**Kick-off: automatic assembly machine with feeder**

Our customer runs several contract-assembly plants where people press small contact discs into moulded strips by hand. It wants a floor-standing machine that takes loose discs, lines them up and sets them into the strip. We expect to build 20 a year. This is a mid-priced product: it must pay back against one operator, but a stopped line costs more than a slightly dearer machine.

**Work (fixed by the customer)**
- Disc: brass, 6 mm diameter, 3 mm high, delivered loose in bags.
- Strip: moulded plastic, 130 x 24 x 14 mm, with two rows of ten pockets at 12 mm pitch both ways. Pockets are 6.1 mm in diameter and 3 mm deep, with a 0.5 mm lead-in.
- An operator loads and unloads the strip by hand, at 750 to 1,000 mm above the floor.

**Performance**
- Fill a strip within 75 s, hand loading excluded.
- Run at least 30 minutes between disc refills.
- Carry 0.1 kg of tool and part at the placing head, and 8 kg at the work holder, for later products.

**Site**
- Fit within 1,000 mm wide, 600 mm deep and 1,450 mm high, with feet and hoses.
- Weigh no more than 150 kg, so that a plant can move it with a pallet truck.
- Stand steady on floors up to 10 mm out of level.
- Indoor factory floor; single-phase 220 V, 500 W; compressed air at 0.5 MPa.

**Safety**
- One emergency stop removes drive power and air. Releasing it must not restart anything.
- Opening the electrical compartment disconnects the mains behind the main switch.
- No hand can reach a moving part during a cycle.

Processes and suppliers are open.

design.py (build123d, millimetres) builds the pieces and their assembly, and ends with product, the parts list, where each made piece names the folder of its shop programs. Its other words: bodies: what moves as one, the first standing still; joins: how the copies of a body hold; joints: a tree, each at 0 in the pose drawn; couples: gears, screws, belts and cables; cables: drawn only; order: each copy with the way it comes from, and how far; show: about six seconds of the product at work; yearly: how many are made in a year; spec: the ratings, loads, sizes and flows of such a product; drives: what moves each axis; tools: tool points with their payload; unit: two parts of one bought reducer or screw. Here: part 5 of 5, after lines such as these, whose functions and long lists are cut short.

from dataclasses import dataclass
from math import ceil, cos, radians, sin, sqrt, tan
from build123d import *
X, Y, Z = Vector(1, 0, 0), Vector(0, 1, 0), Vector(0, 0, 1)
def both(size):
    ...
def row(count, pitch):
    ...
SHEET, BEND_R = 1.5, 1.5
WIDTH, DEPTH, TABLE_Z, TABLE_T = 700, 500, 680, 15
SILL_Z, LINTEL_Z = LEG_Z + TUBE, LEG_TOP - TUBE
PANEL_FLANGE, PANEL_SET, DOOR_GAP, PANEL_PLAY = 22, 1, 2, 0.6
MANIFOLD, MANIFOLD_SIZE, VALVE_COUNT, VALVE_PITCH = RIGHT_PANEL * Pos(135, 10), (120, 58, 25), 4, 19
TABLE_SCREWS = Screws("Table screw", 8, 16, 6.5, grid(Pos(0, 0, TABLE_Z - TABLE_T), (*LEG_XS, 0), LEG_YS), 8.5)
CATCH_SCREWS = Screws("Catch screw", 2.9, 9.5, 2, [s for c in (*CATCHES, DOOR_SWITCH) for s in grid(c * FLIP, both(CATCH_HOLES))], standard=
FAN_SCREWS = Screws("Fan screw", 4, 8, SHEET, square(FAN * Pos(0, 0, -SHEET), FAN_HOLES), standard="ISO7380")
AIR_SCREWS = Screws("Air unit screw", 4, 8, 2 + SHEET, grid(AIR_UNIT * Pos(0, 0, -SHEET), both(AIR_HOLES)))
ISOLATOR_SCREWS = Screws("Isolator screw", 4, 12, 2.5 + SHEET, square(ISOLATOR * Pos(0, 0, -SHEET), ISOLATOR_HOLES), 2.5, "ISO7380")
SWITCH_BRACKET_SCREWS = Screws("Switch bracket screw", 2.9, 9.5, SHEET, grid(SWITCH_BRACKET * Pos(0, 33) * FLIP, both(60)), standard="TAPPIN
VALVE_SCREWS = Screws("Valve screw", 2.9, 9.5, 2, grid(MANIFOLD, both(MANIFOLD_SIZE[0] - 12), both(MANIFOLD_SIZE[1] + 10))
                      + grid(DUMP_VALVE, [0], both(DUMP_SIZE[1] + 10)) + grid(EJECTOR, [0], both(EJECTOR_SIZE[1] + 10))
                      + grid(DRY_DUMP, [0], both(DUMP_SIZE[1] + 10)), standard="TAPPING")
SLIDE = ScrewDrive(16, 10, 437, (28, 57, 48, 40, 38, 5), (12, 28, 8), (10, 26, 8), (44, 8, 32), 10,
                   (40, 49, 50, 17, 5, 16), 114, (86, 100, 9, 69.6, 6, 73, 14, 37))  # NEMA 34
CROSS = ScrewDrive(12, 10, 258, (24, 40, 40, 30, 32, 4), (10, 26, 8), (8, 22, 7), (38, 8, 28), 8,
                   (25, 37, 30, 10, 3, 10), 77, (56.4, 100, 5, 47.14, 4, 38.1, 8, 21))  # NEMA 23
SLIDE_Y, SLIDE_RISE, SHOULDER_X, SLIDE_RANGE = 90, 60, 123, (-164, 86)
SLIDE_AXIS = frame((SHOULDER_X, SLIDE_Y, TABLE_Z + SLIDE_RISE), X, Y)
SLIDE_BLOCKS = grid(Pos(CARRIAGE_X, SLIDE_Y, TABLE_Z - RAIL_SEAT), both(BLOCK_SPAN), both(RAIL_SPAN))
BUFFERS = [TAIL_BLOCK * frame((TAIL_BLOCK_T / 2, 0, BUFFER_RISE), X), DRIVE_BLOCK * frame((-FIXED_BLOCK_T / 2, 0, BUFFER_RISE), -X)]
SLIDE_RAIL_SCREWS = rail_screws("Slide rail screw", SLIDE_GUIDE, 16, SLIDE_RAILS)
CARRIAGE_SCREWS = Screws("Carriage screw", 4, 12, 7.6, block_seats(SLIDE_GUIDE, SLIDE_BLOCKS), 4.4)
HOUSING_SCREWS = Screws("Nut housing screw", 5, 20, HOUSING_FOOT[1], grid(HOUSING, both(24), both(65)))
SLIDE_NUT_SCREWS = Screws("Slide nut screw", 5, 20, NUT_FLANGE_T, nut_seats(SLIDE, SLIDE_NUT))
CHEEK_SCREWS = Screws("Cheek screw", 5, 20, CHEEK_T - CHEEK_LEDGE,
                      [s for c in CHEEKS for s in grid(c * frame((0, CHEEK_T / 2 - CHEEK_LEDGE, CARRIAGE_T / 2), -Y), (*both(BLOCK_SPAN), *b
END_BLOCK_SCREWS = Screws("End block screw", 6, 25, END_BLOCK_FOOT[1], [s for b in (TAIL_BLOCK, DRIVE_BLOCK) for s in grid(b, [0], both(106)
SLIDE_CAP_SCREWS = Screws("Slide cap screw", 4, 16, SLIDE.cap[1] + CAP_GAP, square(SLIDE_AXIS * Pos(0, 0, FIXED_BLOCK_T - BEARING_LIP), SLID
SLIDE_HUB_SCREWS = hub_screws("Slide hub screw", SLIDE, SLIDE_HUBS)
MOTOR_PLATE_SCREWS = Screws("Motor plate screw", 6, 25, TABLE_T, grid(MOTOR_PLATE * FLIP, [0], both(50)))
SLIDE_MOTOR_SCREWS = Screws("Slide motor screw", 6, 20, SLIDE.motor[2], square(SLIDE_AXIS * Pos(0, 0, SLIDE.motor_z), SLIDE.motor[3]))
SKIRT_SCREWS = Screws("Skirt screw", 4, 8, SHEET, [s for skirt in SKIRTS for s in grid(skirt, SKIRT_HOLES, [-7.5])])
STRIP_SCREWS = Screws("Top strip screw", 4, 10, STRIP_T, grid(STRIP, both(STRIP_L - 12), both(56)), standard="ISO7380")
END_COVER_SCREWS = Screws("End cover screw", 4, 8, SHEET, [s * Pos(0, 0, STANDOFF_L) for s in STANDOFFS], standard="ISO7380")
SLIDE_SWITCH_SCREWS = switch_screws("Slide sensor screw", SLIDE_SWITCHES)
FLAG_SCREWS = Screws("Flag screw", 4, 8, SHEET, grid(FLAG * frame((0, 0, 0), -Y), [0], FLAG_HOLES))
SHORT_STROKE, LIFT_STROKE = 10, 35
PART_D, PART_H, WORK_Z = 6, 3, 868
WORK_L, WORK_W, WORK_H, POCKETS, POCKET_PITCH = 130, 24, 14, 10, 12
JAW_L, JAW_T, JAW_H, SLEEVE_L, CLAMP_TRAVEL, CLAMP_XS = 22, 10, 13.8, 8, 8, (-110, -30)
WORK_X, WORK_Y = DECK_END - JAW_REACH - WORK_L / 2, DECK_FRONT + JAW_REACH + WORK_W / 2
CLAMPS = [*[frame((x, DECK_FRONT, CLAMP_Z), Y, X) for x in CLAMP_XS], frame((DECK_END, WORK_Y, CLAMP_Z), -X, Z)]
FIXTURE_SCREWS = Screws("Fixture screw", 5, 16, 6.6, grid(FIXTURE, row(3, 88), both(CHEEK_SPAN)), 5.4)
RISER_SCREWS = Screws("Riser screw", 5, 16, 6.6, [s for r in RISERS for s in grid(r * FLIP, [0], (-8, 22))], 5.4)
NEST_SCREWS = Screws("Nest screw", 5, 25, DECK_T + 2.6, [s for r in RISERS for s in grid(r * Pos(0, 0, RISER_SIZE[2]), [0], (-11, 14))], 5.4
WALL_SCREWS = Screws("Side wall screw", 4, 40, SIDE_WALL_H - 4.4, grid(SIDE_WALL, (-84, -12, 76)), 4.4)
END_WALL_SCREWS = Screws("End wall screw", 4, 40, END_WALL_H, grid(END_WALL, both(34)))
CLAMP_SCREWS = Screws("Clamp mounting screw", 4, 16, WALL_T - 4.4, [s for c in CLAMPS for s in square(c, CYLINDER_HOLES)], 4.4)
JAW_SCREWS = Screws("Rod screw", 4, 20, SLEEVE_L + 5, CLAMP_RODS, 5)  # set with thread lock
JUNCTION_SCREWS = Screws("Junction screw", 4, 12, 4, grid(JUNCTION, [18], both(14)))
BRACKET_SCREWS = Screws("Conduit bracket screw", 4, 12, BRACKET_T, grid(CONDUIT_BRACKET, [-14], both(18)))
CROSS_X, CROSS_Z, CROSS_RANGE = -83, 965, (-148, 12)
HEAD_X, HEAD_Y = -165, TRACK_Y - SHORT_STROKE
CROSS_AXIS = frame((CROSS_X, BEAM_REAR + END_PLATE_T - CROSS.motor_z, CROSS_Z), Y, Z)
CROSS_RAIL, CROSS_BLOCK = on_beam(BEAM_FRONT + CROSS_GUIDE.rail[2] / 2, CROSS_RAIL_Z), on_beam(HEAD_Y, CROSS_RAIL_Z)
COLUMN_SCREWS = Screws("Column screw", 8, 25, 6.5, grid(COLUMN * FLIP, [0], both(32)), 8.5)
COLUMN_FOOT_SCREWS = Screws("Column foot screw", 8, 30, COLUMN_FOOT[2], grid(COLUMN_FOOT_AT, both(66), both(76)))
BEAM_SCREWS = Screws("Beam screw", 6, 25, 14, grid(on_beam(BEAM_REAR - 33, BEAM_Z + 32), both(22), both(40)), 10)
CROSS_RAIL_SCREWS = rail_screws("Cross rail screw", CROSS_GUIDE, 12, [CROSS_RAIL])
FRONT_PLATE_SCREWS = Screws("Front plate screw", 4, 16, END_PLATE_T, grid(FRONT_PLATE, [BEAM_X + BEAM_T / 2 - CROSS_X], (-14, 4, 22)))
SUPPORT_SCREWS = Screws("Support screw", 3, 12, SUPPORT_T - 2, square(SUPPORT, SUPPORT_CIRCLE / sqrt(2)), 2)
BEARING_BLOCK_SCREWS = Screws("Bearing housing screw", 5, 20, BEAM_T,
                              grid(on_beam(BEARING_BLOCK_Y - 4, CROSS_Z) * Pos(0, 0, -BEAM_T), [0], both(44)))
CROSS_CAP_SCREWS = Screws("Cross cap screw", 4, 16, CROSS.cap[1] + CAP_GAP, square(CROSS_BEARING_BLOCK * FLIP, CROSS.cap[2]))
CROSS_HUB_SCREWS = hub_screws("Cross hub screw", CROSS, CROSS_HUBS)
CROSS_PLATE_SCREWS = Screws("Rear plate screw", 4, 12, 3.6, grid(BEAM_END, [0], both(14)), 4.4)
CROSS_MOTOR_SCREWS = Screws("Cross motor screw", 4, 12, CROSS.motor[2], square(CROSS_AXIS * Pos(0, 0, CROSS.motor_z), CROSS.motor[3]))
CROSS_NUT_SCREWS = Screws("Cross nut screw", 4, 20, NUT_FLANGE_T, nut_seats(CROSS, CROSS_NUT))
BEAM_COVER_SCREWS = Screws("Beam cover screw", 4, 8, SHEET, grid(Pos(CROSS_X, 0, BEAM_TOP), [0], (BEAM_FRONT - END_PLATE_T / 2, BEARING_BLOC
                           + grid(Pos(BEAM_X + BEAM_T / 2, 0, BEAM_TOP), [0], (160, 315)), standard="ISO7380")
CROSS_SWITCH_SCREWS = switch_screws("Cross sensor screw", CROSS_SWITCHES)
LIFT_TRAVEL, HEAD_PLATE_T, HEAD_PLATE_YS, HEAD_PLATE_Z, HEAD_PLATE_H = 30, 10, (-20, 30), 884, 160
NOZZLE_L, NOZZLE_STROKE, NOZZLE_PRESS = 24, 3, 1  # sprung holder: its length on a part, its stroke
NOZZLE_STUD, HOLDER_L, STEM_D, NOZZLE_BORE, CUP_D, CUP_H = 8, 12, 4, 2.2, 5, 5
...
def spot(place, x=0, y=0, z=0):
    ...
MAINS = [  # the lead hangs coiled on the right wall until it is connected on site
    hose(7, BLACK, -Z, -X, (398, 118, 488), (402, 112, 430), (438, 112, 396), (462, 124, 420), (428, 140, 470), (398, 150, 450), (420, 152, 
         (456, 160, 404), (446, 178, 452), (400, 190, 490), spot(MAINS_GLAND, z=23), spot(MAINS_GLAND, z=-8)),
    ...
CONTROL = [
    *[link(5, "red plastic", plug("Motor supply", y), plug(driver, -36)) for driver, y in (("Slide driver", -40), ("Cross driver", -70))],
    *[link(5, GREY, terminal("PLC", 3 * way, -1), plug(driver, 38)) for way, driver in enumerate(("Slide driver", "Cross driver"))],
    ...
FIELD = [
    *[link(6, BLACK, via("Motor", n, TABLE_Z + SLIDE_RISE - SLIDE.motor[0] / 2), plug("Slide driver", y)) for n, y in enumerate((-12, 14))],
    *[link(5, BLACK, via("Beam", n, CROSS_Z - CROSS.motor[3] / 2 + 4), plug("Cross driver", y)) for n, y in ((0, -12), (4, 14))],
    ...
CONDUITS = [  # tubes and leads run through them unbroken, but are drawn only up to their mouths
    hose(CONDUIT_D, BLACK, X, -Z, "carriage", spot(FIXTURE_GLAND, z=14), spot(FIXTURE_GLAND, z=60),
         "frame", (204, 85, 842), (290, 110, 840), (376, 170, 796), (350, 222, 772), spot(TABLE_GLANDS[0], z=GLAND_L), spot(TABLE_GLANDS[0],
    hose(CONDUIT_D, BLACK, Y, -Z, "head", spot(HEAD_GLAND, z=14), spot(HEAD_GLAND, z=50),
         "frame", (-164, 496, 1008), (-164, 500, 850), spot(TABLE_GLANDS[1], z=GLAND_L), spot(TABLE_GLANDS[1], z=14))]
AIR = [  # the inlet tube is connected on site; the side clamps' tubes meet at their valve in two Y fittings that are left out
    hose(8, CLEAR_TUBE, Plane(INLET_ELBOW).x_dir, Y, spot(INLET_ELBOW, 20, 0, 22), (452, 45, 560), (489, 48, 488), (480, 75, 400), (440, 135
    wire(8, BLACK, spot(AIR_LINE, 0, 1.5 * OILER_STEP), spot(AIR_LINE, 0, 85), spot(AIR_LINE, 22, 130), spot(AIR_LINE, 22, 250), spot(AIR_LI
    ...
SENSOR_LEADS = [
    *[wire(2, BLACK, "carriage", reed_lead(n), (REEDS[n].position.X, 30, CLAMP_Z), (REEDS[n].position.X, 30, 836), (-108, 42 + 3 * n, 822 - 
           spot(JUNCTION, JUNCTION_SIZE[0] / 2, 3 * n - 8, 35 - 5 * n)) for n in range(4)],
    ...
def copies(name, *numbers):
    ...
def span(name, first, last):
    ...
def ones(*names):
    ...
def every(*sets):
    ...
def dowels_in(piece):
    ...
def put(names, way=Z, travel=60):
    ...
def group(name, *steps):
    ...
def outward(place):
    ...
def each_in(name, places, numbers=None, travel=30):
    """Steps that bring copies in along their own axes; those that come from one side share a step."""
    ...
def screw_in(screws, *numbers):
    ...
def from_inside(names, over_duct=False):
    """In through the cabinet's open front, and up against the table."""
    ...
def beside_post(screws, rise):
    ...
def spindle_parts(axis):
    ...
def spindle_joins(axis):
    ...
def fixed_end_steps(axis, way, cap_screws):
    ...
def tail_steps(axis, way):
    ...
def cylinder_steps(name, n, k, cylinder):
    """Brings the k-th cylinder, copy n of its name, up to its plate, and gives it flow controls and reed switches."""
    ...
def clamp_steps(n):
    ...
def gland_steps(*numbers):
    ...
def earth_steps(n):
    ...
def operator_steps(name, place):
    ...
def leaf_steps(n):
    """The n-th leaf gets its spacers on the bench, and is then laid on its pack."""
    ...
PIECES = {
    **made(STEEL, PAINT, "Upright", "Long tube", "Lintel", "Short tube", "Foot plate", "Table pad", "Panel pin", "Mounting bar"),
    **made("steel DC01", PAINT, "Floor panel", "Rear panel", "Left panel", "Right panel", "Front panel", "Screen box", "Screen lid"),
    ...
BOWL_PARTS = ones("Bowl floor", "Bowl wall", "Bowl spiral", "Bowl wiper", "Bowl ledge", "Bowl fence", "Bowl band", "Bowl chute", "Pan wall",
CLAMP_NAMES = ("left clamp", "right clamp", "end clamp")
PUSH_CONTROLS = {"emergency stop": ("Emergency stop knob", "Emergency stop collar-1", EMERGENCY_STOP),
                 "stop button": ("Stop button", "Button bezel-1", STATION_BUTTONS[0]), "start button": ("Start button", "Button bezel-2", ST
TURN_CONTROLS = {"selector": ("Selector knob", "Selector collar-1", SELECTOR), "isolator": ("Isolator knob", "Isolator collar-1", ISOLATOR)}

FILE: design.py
BODIES = {
    "frame": ones("Table plate"),
    "carriage": [*ones("Carriage plate", "Nut housing", "Flag", "Slide ball nut", "Fixture base", "Deck", "Nest", "Side wall", "End wall",
                       "Junction box", "Junction lamp", "Conduit bracket", "Workpiece"),
                 *span("Slide block", 1, 4), *span("Cheek", 1, 2), *span("Riser", 1, 2), *dowels_in("Deck"), *span("Short cylinder", 1, 3),
                 *span("Flow control", 1, 6), *span("Reed sensor", 1, 6), "Conduit gland-4", "Conduit gland nut-4",
                 *every(CARRIAGE_SCREWS, HOUSING_SCREWS, CHEEK_SCREWS, FLAG_SCREWS, SLIDE_NUT_SCREWS, FIXTURE_SCREWS, RISER_SCREWS,
                        NEST_SCREWS, WALL_SCREWS, END_WALL_SCREWS, CLAMP_SCREWS, JUNCTION_SCREWS, BRACKET_SCREWS)],
    "slide spindle": spindle_parts("Slide"),
    **{name: [f"{part}-{n}" for part in ("Short cylinder rod", "Rod sleeve", "Clamp pad", JAW_SCREWS.name)] for n, name in enumerate(CLAMP_NAMES, 1)},
    # The vacuum filter has no bracket: it hangs in its two tubes and sways as the ram moves
    "head": [*ones("Cross block", "Cross ball nut", "Nut bracket", "Head plate", "Lift rail", "Lift mount", "Lift cylinder", "Depth stop",
                   "Target plate", "Conduit mast", "Vacuum filter"), *span("Flow control", 9, 10), *span("Reed sensor", 9, 10), "Conduit gland-5", "Conduit gland nut-5",
             *every(CROSS_NUT_SCREWS, HEAD_PLATE_SCREWS, TONGUE_SCREWS, TARGET_SCREWS, LIFT_RAIL_SCREWS, MOUNT_SCREWS, LIFT_SCREWS, STOP_SCREWS, MAST_SCREWS)],
    "cross spindle": spindle_parts("Cross"),
    "ram": [*ones("Lift block", "Lift cylinder rod", "Floating joint", "Ram", "Nozzle holder", "Vacuum fitting", "Depth lock nut"), *every(RAM_SCREWS, DEPTH_SCREW)],
    "nozzle": ones("Nozzle stem", "Suction cup"),
    **{name: ones(moving) for name, (moving, *_) in {**PUSH_CONTROLS, **TURN_CONTROLS}.items()},
    "shuttle": ["Shuttle-1", "Floating joint-2", "Short cylinder rod-4"],
    "bowl": [*BOWL_PARTS, *ones("Top disc", "Armature", "Centre washer"), *dowels_in("Top disc"), *span("Leaf clamp", 4, 6),
             *span(LEAF_SCREWS.name, 4, 6), *every(ARMATURE_SCREWS, BOWL_BOLT)],
}

FRAME_TUBES = {"Long tube-1": (2, 4), "Long tube-2": (2, 4), "Long tube-3": (1, 3), "Lintel-1": (1, 3), "Short tube-1": (1, 2), "Short tube-2": (1, 2),
               "Short tube-3": (3, 4), "Short tube-4": (3, 4), "Mounting bar-1": (2, 4), "Mounting bar-2": (2, 4)}
PANEL_CORNERS = {  # each panel is stitched to its other two tubes as well, across its play
    "Rear panel-1": ("Upright-4", "Long tube-1"), "Left panel-1": ("Upright-2", "Short tube-1"),
    "Right panel-1": ("Upright-3", "Short tube-3"), "Floor panel-1": ("Long tube-3", "Short tube-1")}
WELDS = [  # MAG on the cabinet, with stitches along the panels; TIG on bowl and post
    *[(tube, f"Upright-{n}") for tube, ends in FRAME_TUBES.items() for n in ends],
    *[(f"{cap}-{n}", f"Upright-{n}") for cap in ("Foot plate", "Table pad") for n in (1, 2, 3, 4)],
    ("Table pad-5", "Lintel-1"), ("Table pad-6", "Long tube-2"), ("Panel pin-1", "Long tube-3"), ("Panel pin-2", "Long tube-3"),
    *[(panel, tube) for panel, tubes in PANEL_CORNERS.items() for tube in tubes],
    *[(part, "Bowl wall-1") for part in ones("Bowl floor", "Bowl spiral", "Bowl wiper", "Bowl ledge", "Bowl chute", "Pan floor", "Pan wall")],
    *[(part, "Bowl ledge-1") for part in ones("Bowl band", "Bowl chute", "Bowl fence")], ("Bowl fence-1", "Bowl chute-1"), ("Pan wall-1", "Pan floor-1"),
    ("Post flange-1", "Post-1"), ("Post flange-2", "Post-1"), ("Earth stud-1", "Front panel-1")]
RAIL_DEVICES = [copy for name, (xs, *_) in MODULES.items() for copy in span(name, 1, len(xs))]
JOINS = [
    *[[a, b, "weld"] for a, b in WELDS],
    *[[f"Dowel-{n}", f"{host}-1", "press"] for n, (host, _) in enumerate(DOWELS, 1)],
    *[[seal, "Table plate-1", "snap"] for seal in ones(*ENTRIES)], ["Gland plug-1", "Conduit gland-3", "press"],
    *[[f"Clinch nut-{n}", "Right panel-1", "press"] for n in (1, 2)],
    *[[grip, "Front panel-1", "snap"] for grip in span("Recessed grip", 1, 2)],
    *[["Front panel-1", catch, "magnet"] for catch in span("Catch magnet", 1, 2)],
    *[[device, "Top-hat rail-1", "snap"] for device in RAIL_DEVICES],
    *[[f"Reed sensor-{2 * k - n}", cylinder, "clamp"] for k, cylinder in enumerate([*span("Short cylinder", 1, 4), "Lift cylinder-1"], 1) for n in (0, 1)],
    *[[plug, "Beam-1", "glue"] for plug in span("Cross buffer", 1, 2)],
    # A film of retaining compound keeps each spacer square on its leaning leaf until the screws are tight
    *[[f"Leaf spacer-{k}", f"Leaf spring-{n}", "glue"] for k, (n, _) in enumerate(LEAF_SPACERS, 1)],
    *[[clip, "Touch panel-1", "clamp"] for clip in span("Panel clip", 1, 4)],  # hooked into the case and jacked by their screws
    ["Workpiece-1", "Nest-1", "rests"],  # in work, three clamps press it against the nest's ledges
    *spindle_joins("Slide"), *spindle_joins("Cross")]

ORDER = [
    # The cabinet is welded, coated and set on its feet
    {"put": ["Upright-1"]}, put(span("Short tube", 1, 2), Y), put("Upright-2", Y),
    put([*span("Long tube", 1, 3), "Lintel-1", *span("Mounting bar", 1, 2)], X), put(span("Upright", 3, 4), X), put(span("Short tube", 3, 4), X),
    put(span("Foot plate", 1, 4), -Z), put(span("Table pad", 1, 6)), put(span("Panel pin", 1, 2)),
    put("Floor panel-1", -Z, 80), put("Rear panel-1", Y), put("Left panel-1", -X),
    group("right side", {"put": ["Right panel-1"]}, put(span("Clinch nut", 1, 2), -X)), put("@right side", X),
    *[step for n in (1, 2, 3, 4) for step in (
        group(f"foot {n}", {"put": [f"Levelling foot stud-{n}", f"Levelling foot base-{n}"]}, put(f"Foot nut-{n}")), put(f"@foot {n}", -Z))],
    # Switchgear and air supply
    group("switchgear", {"put": ["Mounting plate-1"]}, put("Top-hat rail-1", -Y), *screw_in(DIN_SCREWS),
          put([*ones("Motor supply", "Control supply", "Slide driver", "Cross driver"), *span("Feeder controller", 1, 2)], -Y),
          *screw_in(GEAR_SCREWS), put(RAIL_DEVICES, -Y, 120),
          *[put(f"{name}-1", -Y) for name in DUCTS], *screw_in(DUCT_SCREWS)),
    put("@switchgear", -Y, DEPTH), *screw_in(PLATE_SCREWS), *earth_steps(1), *screw_in(CABINET_EARTH),
    put("Fan-1", X), *screw_in(FAN_SCREWS),
    put("Mains gland-1", X), put("Mains gland nut-1", -X), put("Wall grommet-1", X),
    put([*ones("Valve manifold", "Vacuum ejector"), *span("Dump valve", 1, 2), *span("Solenoid valve", 1, VALVE_COUNT), *span("Silencer", 1, 2)], X), *screw_in(VALVE_SCREWS),
    put([*ones("Air unit", "Regulator ring", "Lubricator dome", "Gauge dial", "Shut-off sleeve", "Inlet elbow"), *span("Air unit cup", 1, 2)], X),
    *screw_in(AIR_SCREWS),
    put("Table plate-1"), *screw_in(TABLE_SCREWS), put(span("Conduit gland", 1, 3)), from_inside(span("Conduit gland nut", 1, 3), over_duct=True),
    put([*ones(*ENTRIES, "Gland plug"), *span("Lead grommet", 1, len(LEAD_HOLES))]),
    # Fixture slide
    put(span("Slide rail", 1, 2)), *screw_in(SLIDE_RAIL_SCREWS), put(span("Slide block", 1, 2), -X, 260), put(span("Slide block", 3, 4), X, 180),
    put(dowels_in("Table plate")), put(span("Proximity sensor", 1, 3)), *screw_in(SLIDE_SWITCH_SCREWS),
    put("Carriage plate-1"), *screw_in(CARRIAGE_SCREWS),
    group("slide drive", {"put": ones("Slide ball screw", "Slide ball nut")}, put("Nut housing-1", -X, 320), *screw_in(SLIDE_NUT_SCREWS),
          put("Drive end housing-1", X, 100), *fixed_end_steps("Slide", X, SLIDE_CAP_SCREWS), put("Tail end housing-1", -X), *tail_steps("Slide", -X)),
    put("@slide drive"), *screw_in(HOUSING_SCREWS), *screw_in(END_BLOCK_SCREWS), *each_in("Slide buffer", BUFFERS),
    put("Slide motor plate-1", Z, 120), from_inside(every(MOTOR_PLATE_SCREWS)), put(ones("Slide motor", "Slide motor shaft"), X), *screw_in(SLIDE_MOTOR_SCREWS),
    *screw_in(SLIDE_HUB_SCREWS), put(span("Cheek", 1, 2)), *screw_in(CHEEK_SCREWS), put("Flag-1", Y), *screw_in(FLAG_SCREWS),
    put(span("Standoff", 1, 2), -X), put("End cover-1", -X), {"put": span("Standoff", 3, 4), "path": [[10, 0, 0], [0, 0, 100]]},
    put("Drive cover-1", Z, 100), *screw_in(END_COVER_SCREWS), put("Top strip-1"), *screw_in(STRIP_SCREWS),
    put("Skirt-1", -Y), put("Skirt-2", Y), *screw_in(SKIRT_SCREWS),
    # Fixture
    group("fixture base", {"put": ["Fixture base-1"]}, put(span("Riser", 1, 2)), *screw_in(RISER_SCREWS)),
    put("@fixture base"), *screw_in(FIXTURE_SCREWS), put(ones("Junction box", "Junction lamp")), *screw_in(JUNCTION_SCREWS),
    put("Conduit bracket-1"), *screw_in(BRACKET_SCREWS), *gland_steps(4),
    put("Deck-1"), put(dowels_in("Deck")), put("Nest-1"), *screw_in(NEST_SCREWS),
    group("side clamps", {"put": ["Side wall-1"]}, *clamp_steps(1), *clamp_steps(2)), put("@side clamps"), *screw_in(WALL_SCREWS),
    group("end clamp", {"put": ["End wall-1"]}, *clamp_steps(3)), put("@end clamp"), *screw_in(END_WALL_SCREWS), put("Workpiece-1"),
    # Column, escapement and track
    group("column", {"put": ["Column foot-1"]}, put("Column-1"), *screw_in(COLUMN_SCREWS)), put("@column"), *screw_in(COLUMN_FOOT_SCREWS),
    put(ones("Stand shim", "Plinth shim")), put(ones("Escapement stand", "Plinth")), from_inside(every(STAND_SCREWS)), from_inside(every(PLINTH_SCREWS)),
    put("Shuttle guide-1"), *screw_in(WAY_SCREWS),
    group("escapement drive", {"put": ["Escapement plate-1"]}, *cylinder_steps("Short cylinder", 4, 4, GATE_CYLINDER), *screw_in(GATE_SCREWS),
          put("Floating joint-2", -Y)),
    put("@escapement drive"), *screw_in(GATE_PLATE_SCREWS), put("Shuttle-1"), put("Keeper-1"), *screw_in(KEEPER_SCREWS), put("Part sensor-1", -X),
    put("Linear vibrator-1"), *screw_in(VIBRATOR_SCREWS), put("Track carrier-1"), *screw_in(CARRIER_SCREWS),
    # Bowl feeder
    group("top disc", {"put": ["Top disc-1"]}, put(dowels_in("Top disc")), put("Armature-1", -Z), *screw_in(ARMATURE_SCREWS)),
    group("bowl drive", {"put": ["Feeder base-1"]}, put(span("Feeder foot", 1, 3), -Z), put("Coil shim-1"), put("Feeder coil-1"), *screw_in(MAGNET_SCREWS),
          *earth_steps(2), *screw_in(FEEDER_EARTH), *[step for n in range(1, len(LEAF_PLACES) + 1) for step in leaf_steps(n)],
          *each_in("Leaf clamp", LEAF_SEATS, (1, 2, 3), 10), *screw_in(LEAF_SCREWS, 1, 2, 3), put("@top disc"),
          *each_in("Leaf clamp", LEAF_SEATS, (4, 5, 6), 10), *screw_in(LEAF_SCREWS, 4, 5, 6),
          put("Feeder shroud-1", Z, 100), *screw_in(SHROUD_SCREWS), put("Shroud grommet-1", outward(SHROUD_GROMMET))),
    put(span("Foot shim", 1, 3)), put("@bowl drive", Z, 120), from_inside(every(FEEDER_FOOT_SCREWS), over_duct=True),
    group("bowl", {"put": ["Bowl floor-1"]}, put("Bowl wall-1"), put("Bowl spiral-1", Z, 100), put("Pan floor-1", -Y), put("Pan wall-1", -Y, 80),
          put("Bowl wiper-1"), put("Bowl ledge-1"), put("Bowl band-1"), put("Bowl chute-1"), put("Bowl fence-1")),
    put("@bowl", Z, 120), put("Centre washer-1"), *screw_in(BOWL_BOLT),
    put("Track-1"), *screw_in(TRACK_SCREWS), put("Track cover-1"), *screw_in(TRACK_LID_SCREWS), put("Track sensor-1", -Z, 20),
    # Beam and head, built on the bench
    group("cross drive", {"put": ones("Cross ball screw", "Cross ball nut")}, put("Nut bracket-1", -Y, 250), *screw_in(CROSS_NUT_SCREWS),
          put("Cross bearing housing-1", Y, 80), *fixed_end_steps("Cross", Y, CROSS_CAP_SCREWS)),
    group("lift drive", {"put": ["Lift mount-1"]}, *cylinder_steps("Lift cylinder", 1, 5, LIFT_CYLINDER), *screw_in(LIFT_SCREWS), put("Floating joint-1", -Z)),
    group("head", {"put": ["Head plate-1"]}, put("Lift rail-1", -X), *screw_in(LIFT_RAIL_SCREWS),
          put("@lift drive", -X), *screw_in(MOUNT_SCREWS), put("Depth stop-1", -X), *screw_in(STOP_SCREWS), put("Target plate-1", X), *screw_in(TARGET_SCREWS)),
    group("ram", {"put": ["Ram-1"]}, put(ones("Nozzle holder", "Nozzle stem", "Suction cup"), -Z), put("Depth lock nut-1"), *screw_in(DEPTH_SCREW)),
    group("mast", {"put": ["Conduit mast-1"]}, *gland_steps(5)),
    group("beam", {"put": ["Beam-1"]}, put(dowels_in("Beam")[:2], X), put(dowels_in("Beam")[2:], Y), put(span("Cross buffer", 1, 2), -X),
          put("Cross rail-1", -X), *screw_in(CROSS_RAIL_SCREWS), put("Cross block-1", Y, 200),
          put(span("Proximity sensor", 4, 6), -X), *screw_in(CROSS_SWITCH_SCREWS), put("@cross drive", X), *screw_in(BEARING_BLOCK_SCREWS),
          put("Front plate-1", -Y), *screw_in(FRONT_PLATE_SCREWS), *tail_steps("Cross", -Y), put("Support flange-1", -Y), *screw_in(SUPPORT_SCREWS),
          put("Cross motor plate-1", Y), *screw_in(CROSS_PLATE_SCREWS), put(ones("Cross motor", "Cross motor shaft"), Y), *screw_in(CROSS_MOTOR_SCREWS),
          *screw_in(CROSS_HUB_SCREWS), put("Beam cover-1"), *screw_in(BEAM_COVER_SCREWS),
          put("@head", -X), *screw_in(HEAD_PLATE_SCREWS), *screw_in(TONGUE_SCREWS),
          put("Lift block-1", -Z), put("@ram", -X), *screw_in(RAM_SCREWS), put("Vacuum fitting-1", -X), put("@mast", Y), *screw_in(MAST_SCREWS)),
    put("@beam", Z, 150), *screw_in(BEAM_SCREWS), put("Vacuum filter-1", -X),
    # Screen and button station
    group("post", {"put": ["Post-1"]}, put("Post flange-1", -Z), put("Post flange-2")), put("@post", Y), *beside_post(POST_SCREWS, 250),
    group("screen", {"put": ["Screen box-1"]}, put(ones("Touch panel", "Display"), -Y),
          *[{"put": copies("Panel clip", n, n + 1), "path": [[4 * side, 0, 0], [0, BOX_D, 0]]} for n, side in ((1, 1), (3, -1))], *screw_in(CLIP_SCREWS),
          put(span("Legend plate", 1, 2), -Y), *operator_steps("Selector", SELECTOR), *operator_steps("Emergency stop", EMERGENCY_STOP)),
    put("@screen"), put("Box doubler-1", Y, BOX_D), *beside_post(BOX_SCREWS, -60), put("Screen lid-1", Y), *screw_in(LID_SCREWS),
    put([*ones("Button station", "Stop button", "Start button", "Station gland"), *span("Button bezel", 1, 2)]), from_inside(every(STATION_SCREWS)),
    # Cables and tubes are laid, and the cabinet is closed
    *[put(f"{name} lid-1", -Y, DEPTH) for name in DUCTS],

    group("main switch", {"put": ["Switch bracket-1"]}, put("Isolator contacts-1", Y), put(ones("Isolator collar", "Isolator knob"), -Y),
          *screw_in(ISOLATOR_SCREWS)),
    put("@main switch", -Z), from_inside(every(SWITCH_BRACKET_SCREWS)),
    put([*span("Magnetic catch", 1, 2), *span("Catch magnet", 1, 2), *ones("Door switch", "Door switch plunger")], -Z), *screw_in(CATCH_SCREWS),
    group("front panel", {"put": ["Front panel-1"]}, put("Earth stud-1", Y), put(span("Recessed grip", 1, 2), -Y), *earth_steps(3), put("Earth nut-1", Y)),
    {"put": ["@front panel"], "turn": {"at": [0, PANEL_SET + BEND_R + SHEET, SILL_Z + DOOR_GAP], "axis": [1, 0, 0], "angle": 5}, "path": [[0, -1, 10], [0, -100, 0]]},
]


def slide(name, on, moves, place, way, travel, **more):
    return {"name": name, "type": "slide", "on": on, "moves": moves, "at": list(place.position), "axis": list(way), "range": list(travel), **more}


def hinge(name, moves, place, **more):
    return {"name": name, "type": "hinge", "on": "frame", "moves": moves, "at": list(place.position), "axis": list(outward(place)), **more}


def setting_cycle(pocket, row_number):
    """From the pick-up nest to one pocket of the strip and back."""
    to_pocket = HEAD_X - WORK_X - row(POCKETS, POCKET_PITCH)[pocket]
    to_row = WORK_Y + both(POCKET_PITCH)[row_number] - HEAD_Y
    moves = [({"lift": LIFT_TRAVEL}, 0.25), ({"cross": to_row, "slide": to_pocket, "escapement": SHORT_STROKE}, 0.9), ({"lift": 0}, 0.25),
             ({"lift": LIFT_TRAVEL}, 0.25), ({"cross": 0, "escapement": 0}, 0.7), ({"lift": 0}, 0.25)]
    return [{"move": {**move, "bowl twist": BOWL_TWIST * (-1) ** k}, "seconds": seconds} for k, (move, seconds) in enumerate(moves)]


product = {
    "name": "Automatic assembly machine with bowl feeder",
    "yearly": 20,
    "pieces": PIECES,
    "bodies": BODIES,
    "joins": JOINS,
    "joints": [
        slide("slide", "frame", "carriage", SLIDE_BLOCKS[0], X, SLIDE_RANGE),
        hinge("slide spindle", "slide spindle", SLIDE_AXIS),
        slide("cross", "frame", "head", CROSS_BLOCK, Y, CROSS_RANGE, after={"lift": LIFT_TRAVEL}),
        hinge("cross spindle", "cross spindle", CROSS_AXIS),
        slide("lift", "head", "ram", LIFT_ROD, Z, (0, LIFT_TRAVEL)),
        # The holder's own spring keeps the stem out until the cup lands on a part
        slide("nozzle", "ram", "nozzle", along(NOZZLE, HOLDER_L), Z, (0, NOZZLE_STROKE), holds_by="load"),
        slide("escapement", "frame", "shuttle", GATE_ROD, Y, (0, SHORT_STROKE), after={"lift": LIFT_TRAVEL}),
        *[slide(name, "carriage", name, clamp, outward(clamp), (-CLAMP_TRAVEL, 0)) for name, clamp in zip(CLAMP_NAMES, CLAMPS)],
        # The bowl has no bearing: three packs of leaning leaves carry it, and lift it 0.1 as it twists
        hinge("bowl twist", "bowl", BOWL, range=[-BOWL_TWIST, BOWL_TWIST], flexes="Leaf spring-1"),
        # The emergency stop latches and is turned to let go; start and stop spring back by themselves
        *[slide(name, "frame", name, at, outward(at), (-4, 0), holds_by=[f"{knob}-1", fixed]) for name, (knob, fixed, at) in PUSH_CONTROLS.items()],
        *[hinge(name, name, at, range=[-90, 0], holds_by=[f"{knob}-1", fixed]) for name, (knob, fixed, at) in TURN_CONTROLS.items()]],
    "couples": [{"follows": f"{axis.lower()} spindle", "drive": axis.lower(), "ratio": -360 / drive.lead,
                 "between": ones(f"{axis} ball screw", f"{axis} ball nut"), "unit": True} for axis, drive in (("Slide", SLIDE), ("Cross", CROSS))],
    "drives": [  # steppers at under a third of their holding torque; cylinders at 0.5 MPa, and 0.6 at peak
        {"joint": "slide", "by": ones("Slide motor", "Slide motor shaft"), "rated": 690, "peak": 1200, "speed": 250},
        {"joint": "cross", "by": ones("Cross motor", "Cross motor shaft"), "rated": 300, "peak": 500, "speed": 250},
        {"joint": "lift", "by": ones("Lift cylinder", "Lift cylinder rod"), "rated": 75, "peak": 90, "speed": 200},
        {"joint": "escapement", "by": ["Short cylinder-4", "Short cylinder rod-4"], "rated": 75, "peak": 90, "speed": 100},
        *[{"joint": name, "by": [f"Short cylinder-{n}", f"Short cylinder rod-{n}"], "rated": 100, "peak": 120, "speed": 50} for n, name in enumerate(CLAMP_NAMES, 1)],
        {"joint": "bowl twist", "by": ones("Feeder coil", "Armature"), "rated": 0.6, "peak": 0.9, "speed": 120}],
    # The head is rated for 0.1 kg of tool and part; this cup's vacuum holds 1 N, for a disc of 0.007 N
    "tools": [{"on": "Nozzle holder-1", "at": [HEAD_X, HEAD_Y, WORK_Z], "payload_kg": 0.1},
              {"on": "Nest-1", "at": [WORK_X, WORK_Y, WORK_Z - WORK_H], "payload_kg": 8}],
    # 220 V AC, 3 A, live and neutral: mains lead, isolator, earth leakage breaker; from there breaker 1 feeds the control supply, and two
    # contactors in series feed breaker 2 (motor supply) and breaker 3 (feeder controllers). All mains terminals are finger-proof.
    # The front panel comes off only with the isolator off, and holds the door switch open. If the isolator is turned on
    # without the panel, the door switch feeds the earth leakage breaker's shunt trip from that
    # breaker's load side, tapped at the inlet of breaker 1. To reset: isolator off, breaker on, panel on, isolator on.
    # Earth: from the terminal row's last two blocks, one wire to a clamp, to the cabinet, the front panel, the feeder's base, both supplies
    # and both feeder controllers; the second controller passes it on to the linear vibrator.
    # 24 V DC, 4 A, from the control supply: PLC, touch panel, safety relay, contactors, valves, sensors and fan.
    # 48 V DC, 7.3 A, from the motor supply: slide driver (8 A peak) and cross driver (5 A peak).
    # Slide motor (6 A) and cross motor (2.8 A): a power and an encoder cable each, to its driver; the PLC runs drivers and controllers.
    # Feeder coil (two cores) and linear vibrator (three cores): each to its controller, whose frequency is set 2 Hz under the resonance.
    # Six proximity sensors, part and track sensors, the escapement's reed sensors, the button station and the selector: own leads to the
    # terminal row, and from there to the PLC's inputs. Reed sensors of fixture and head: one cable in each conduit.
    # Valves 1 to 4 (lift, escapement, side clamps, end clamp): PLC outputs. The ejector's two valves and its sensor: one cable to the PLC.
    # Touch panel: supply and serial line through the post. Emergency stop: two channels through the post to the safety relay, which drops
    # both drivers' enables, both contactors and both dump valves; its signal output goes to a PLC input and ends the cycle. It resets only through
    # the contactors' mirror contacts in series with the start button's second contact; a second press starts the cycle. No axis has a brake.
    "cables": [*MAINS, *CONTROL, *FIELD, *CONDUITS, *AIR, *SENSOR_LEADS],
    "order": ORDER,
    "show": [{"move": {"slide": SLIDE_RANGE[1], **dict.fromkeys(CLAMP_NAMES, -CLAMP_TRAVEL)}, "seconds": 0.6},
             # The end clamp seats the strip first; the side clamps wait for its reed sensor
             {"move": {"end clamp": 0}, "seconds": 0.2}, {"move": dict.fromkeys(CLAMP_NAMES[:2], 0), "seconds": 0.2},
             *setting_cycle(0, 0), *setting_cycle(POCKETS - 1, 1), {"move": {"slide": 0}, "seconds": 0.8}],
    "spec": {"grams": 125000,
             "volts": 220, "watts": 500,
             "flows": [{"of": "air", "in": list(spot(RAM, z=3 - NOZZLE_L)), "out": list(spot(VACUUM_PORT, z=10)), "bore": 2}]},
}
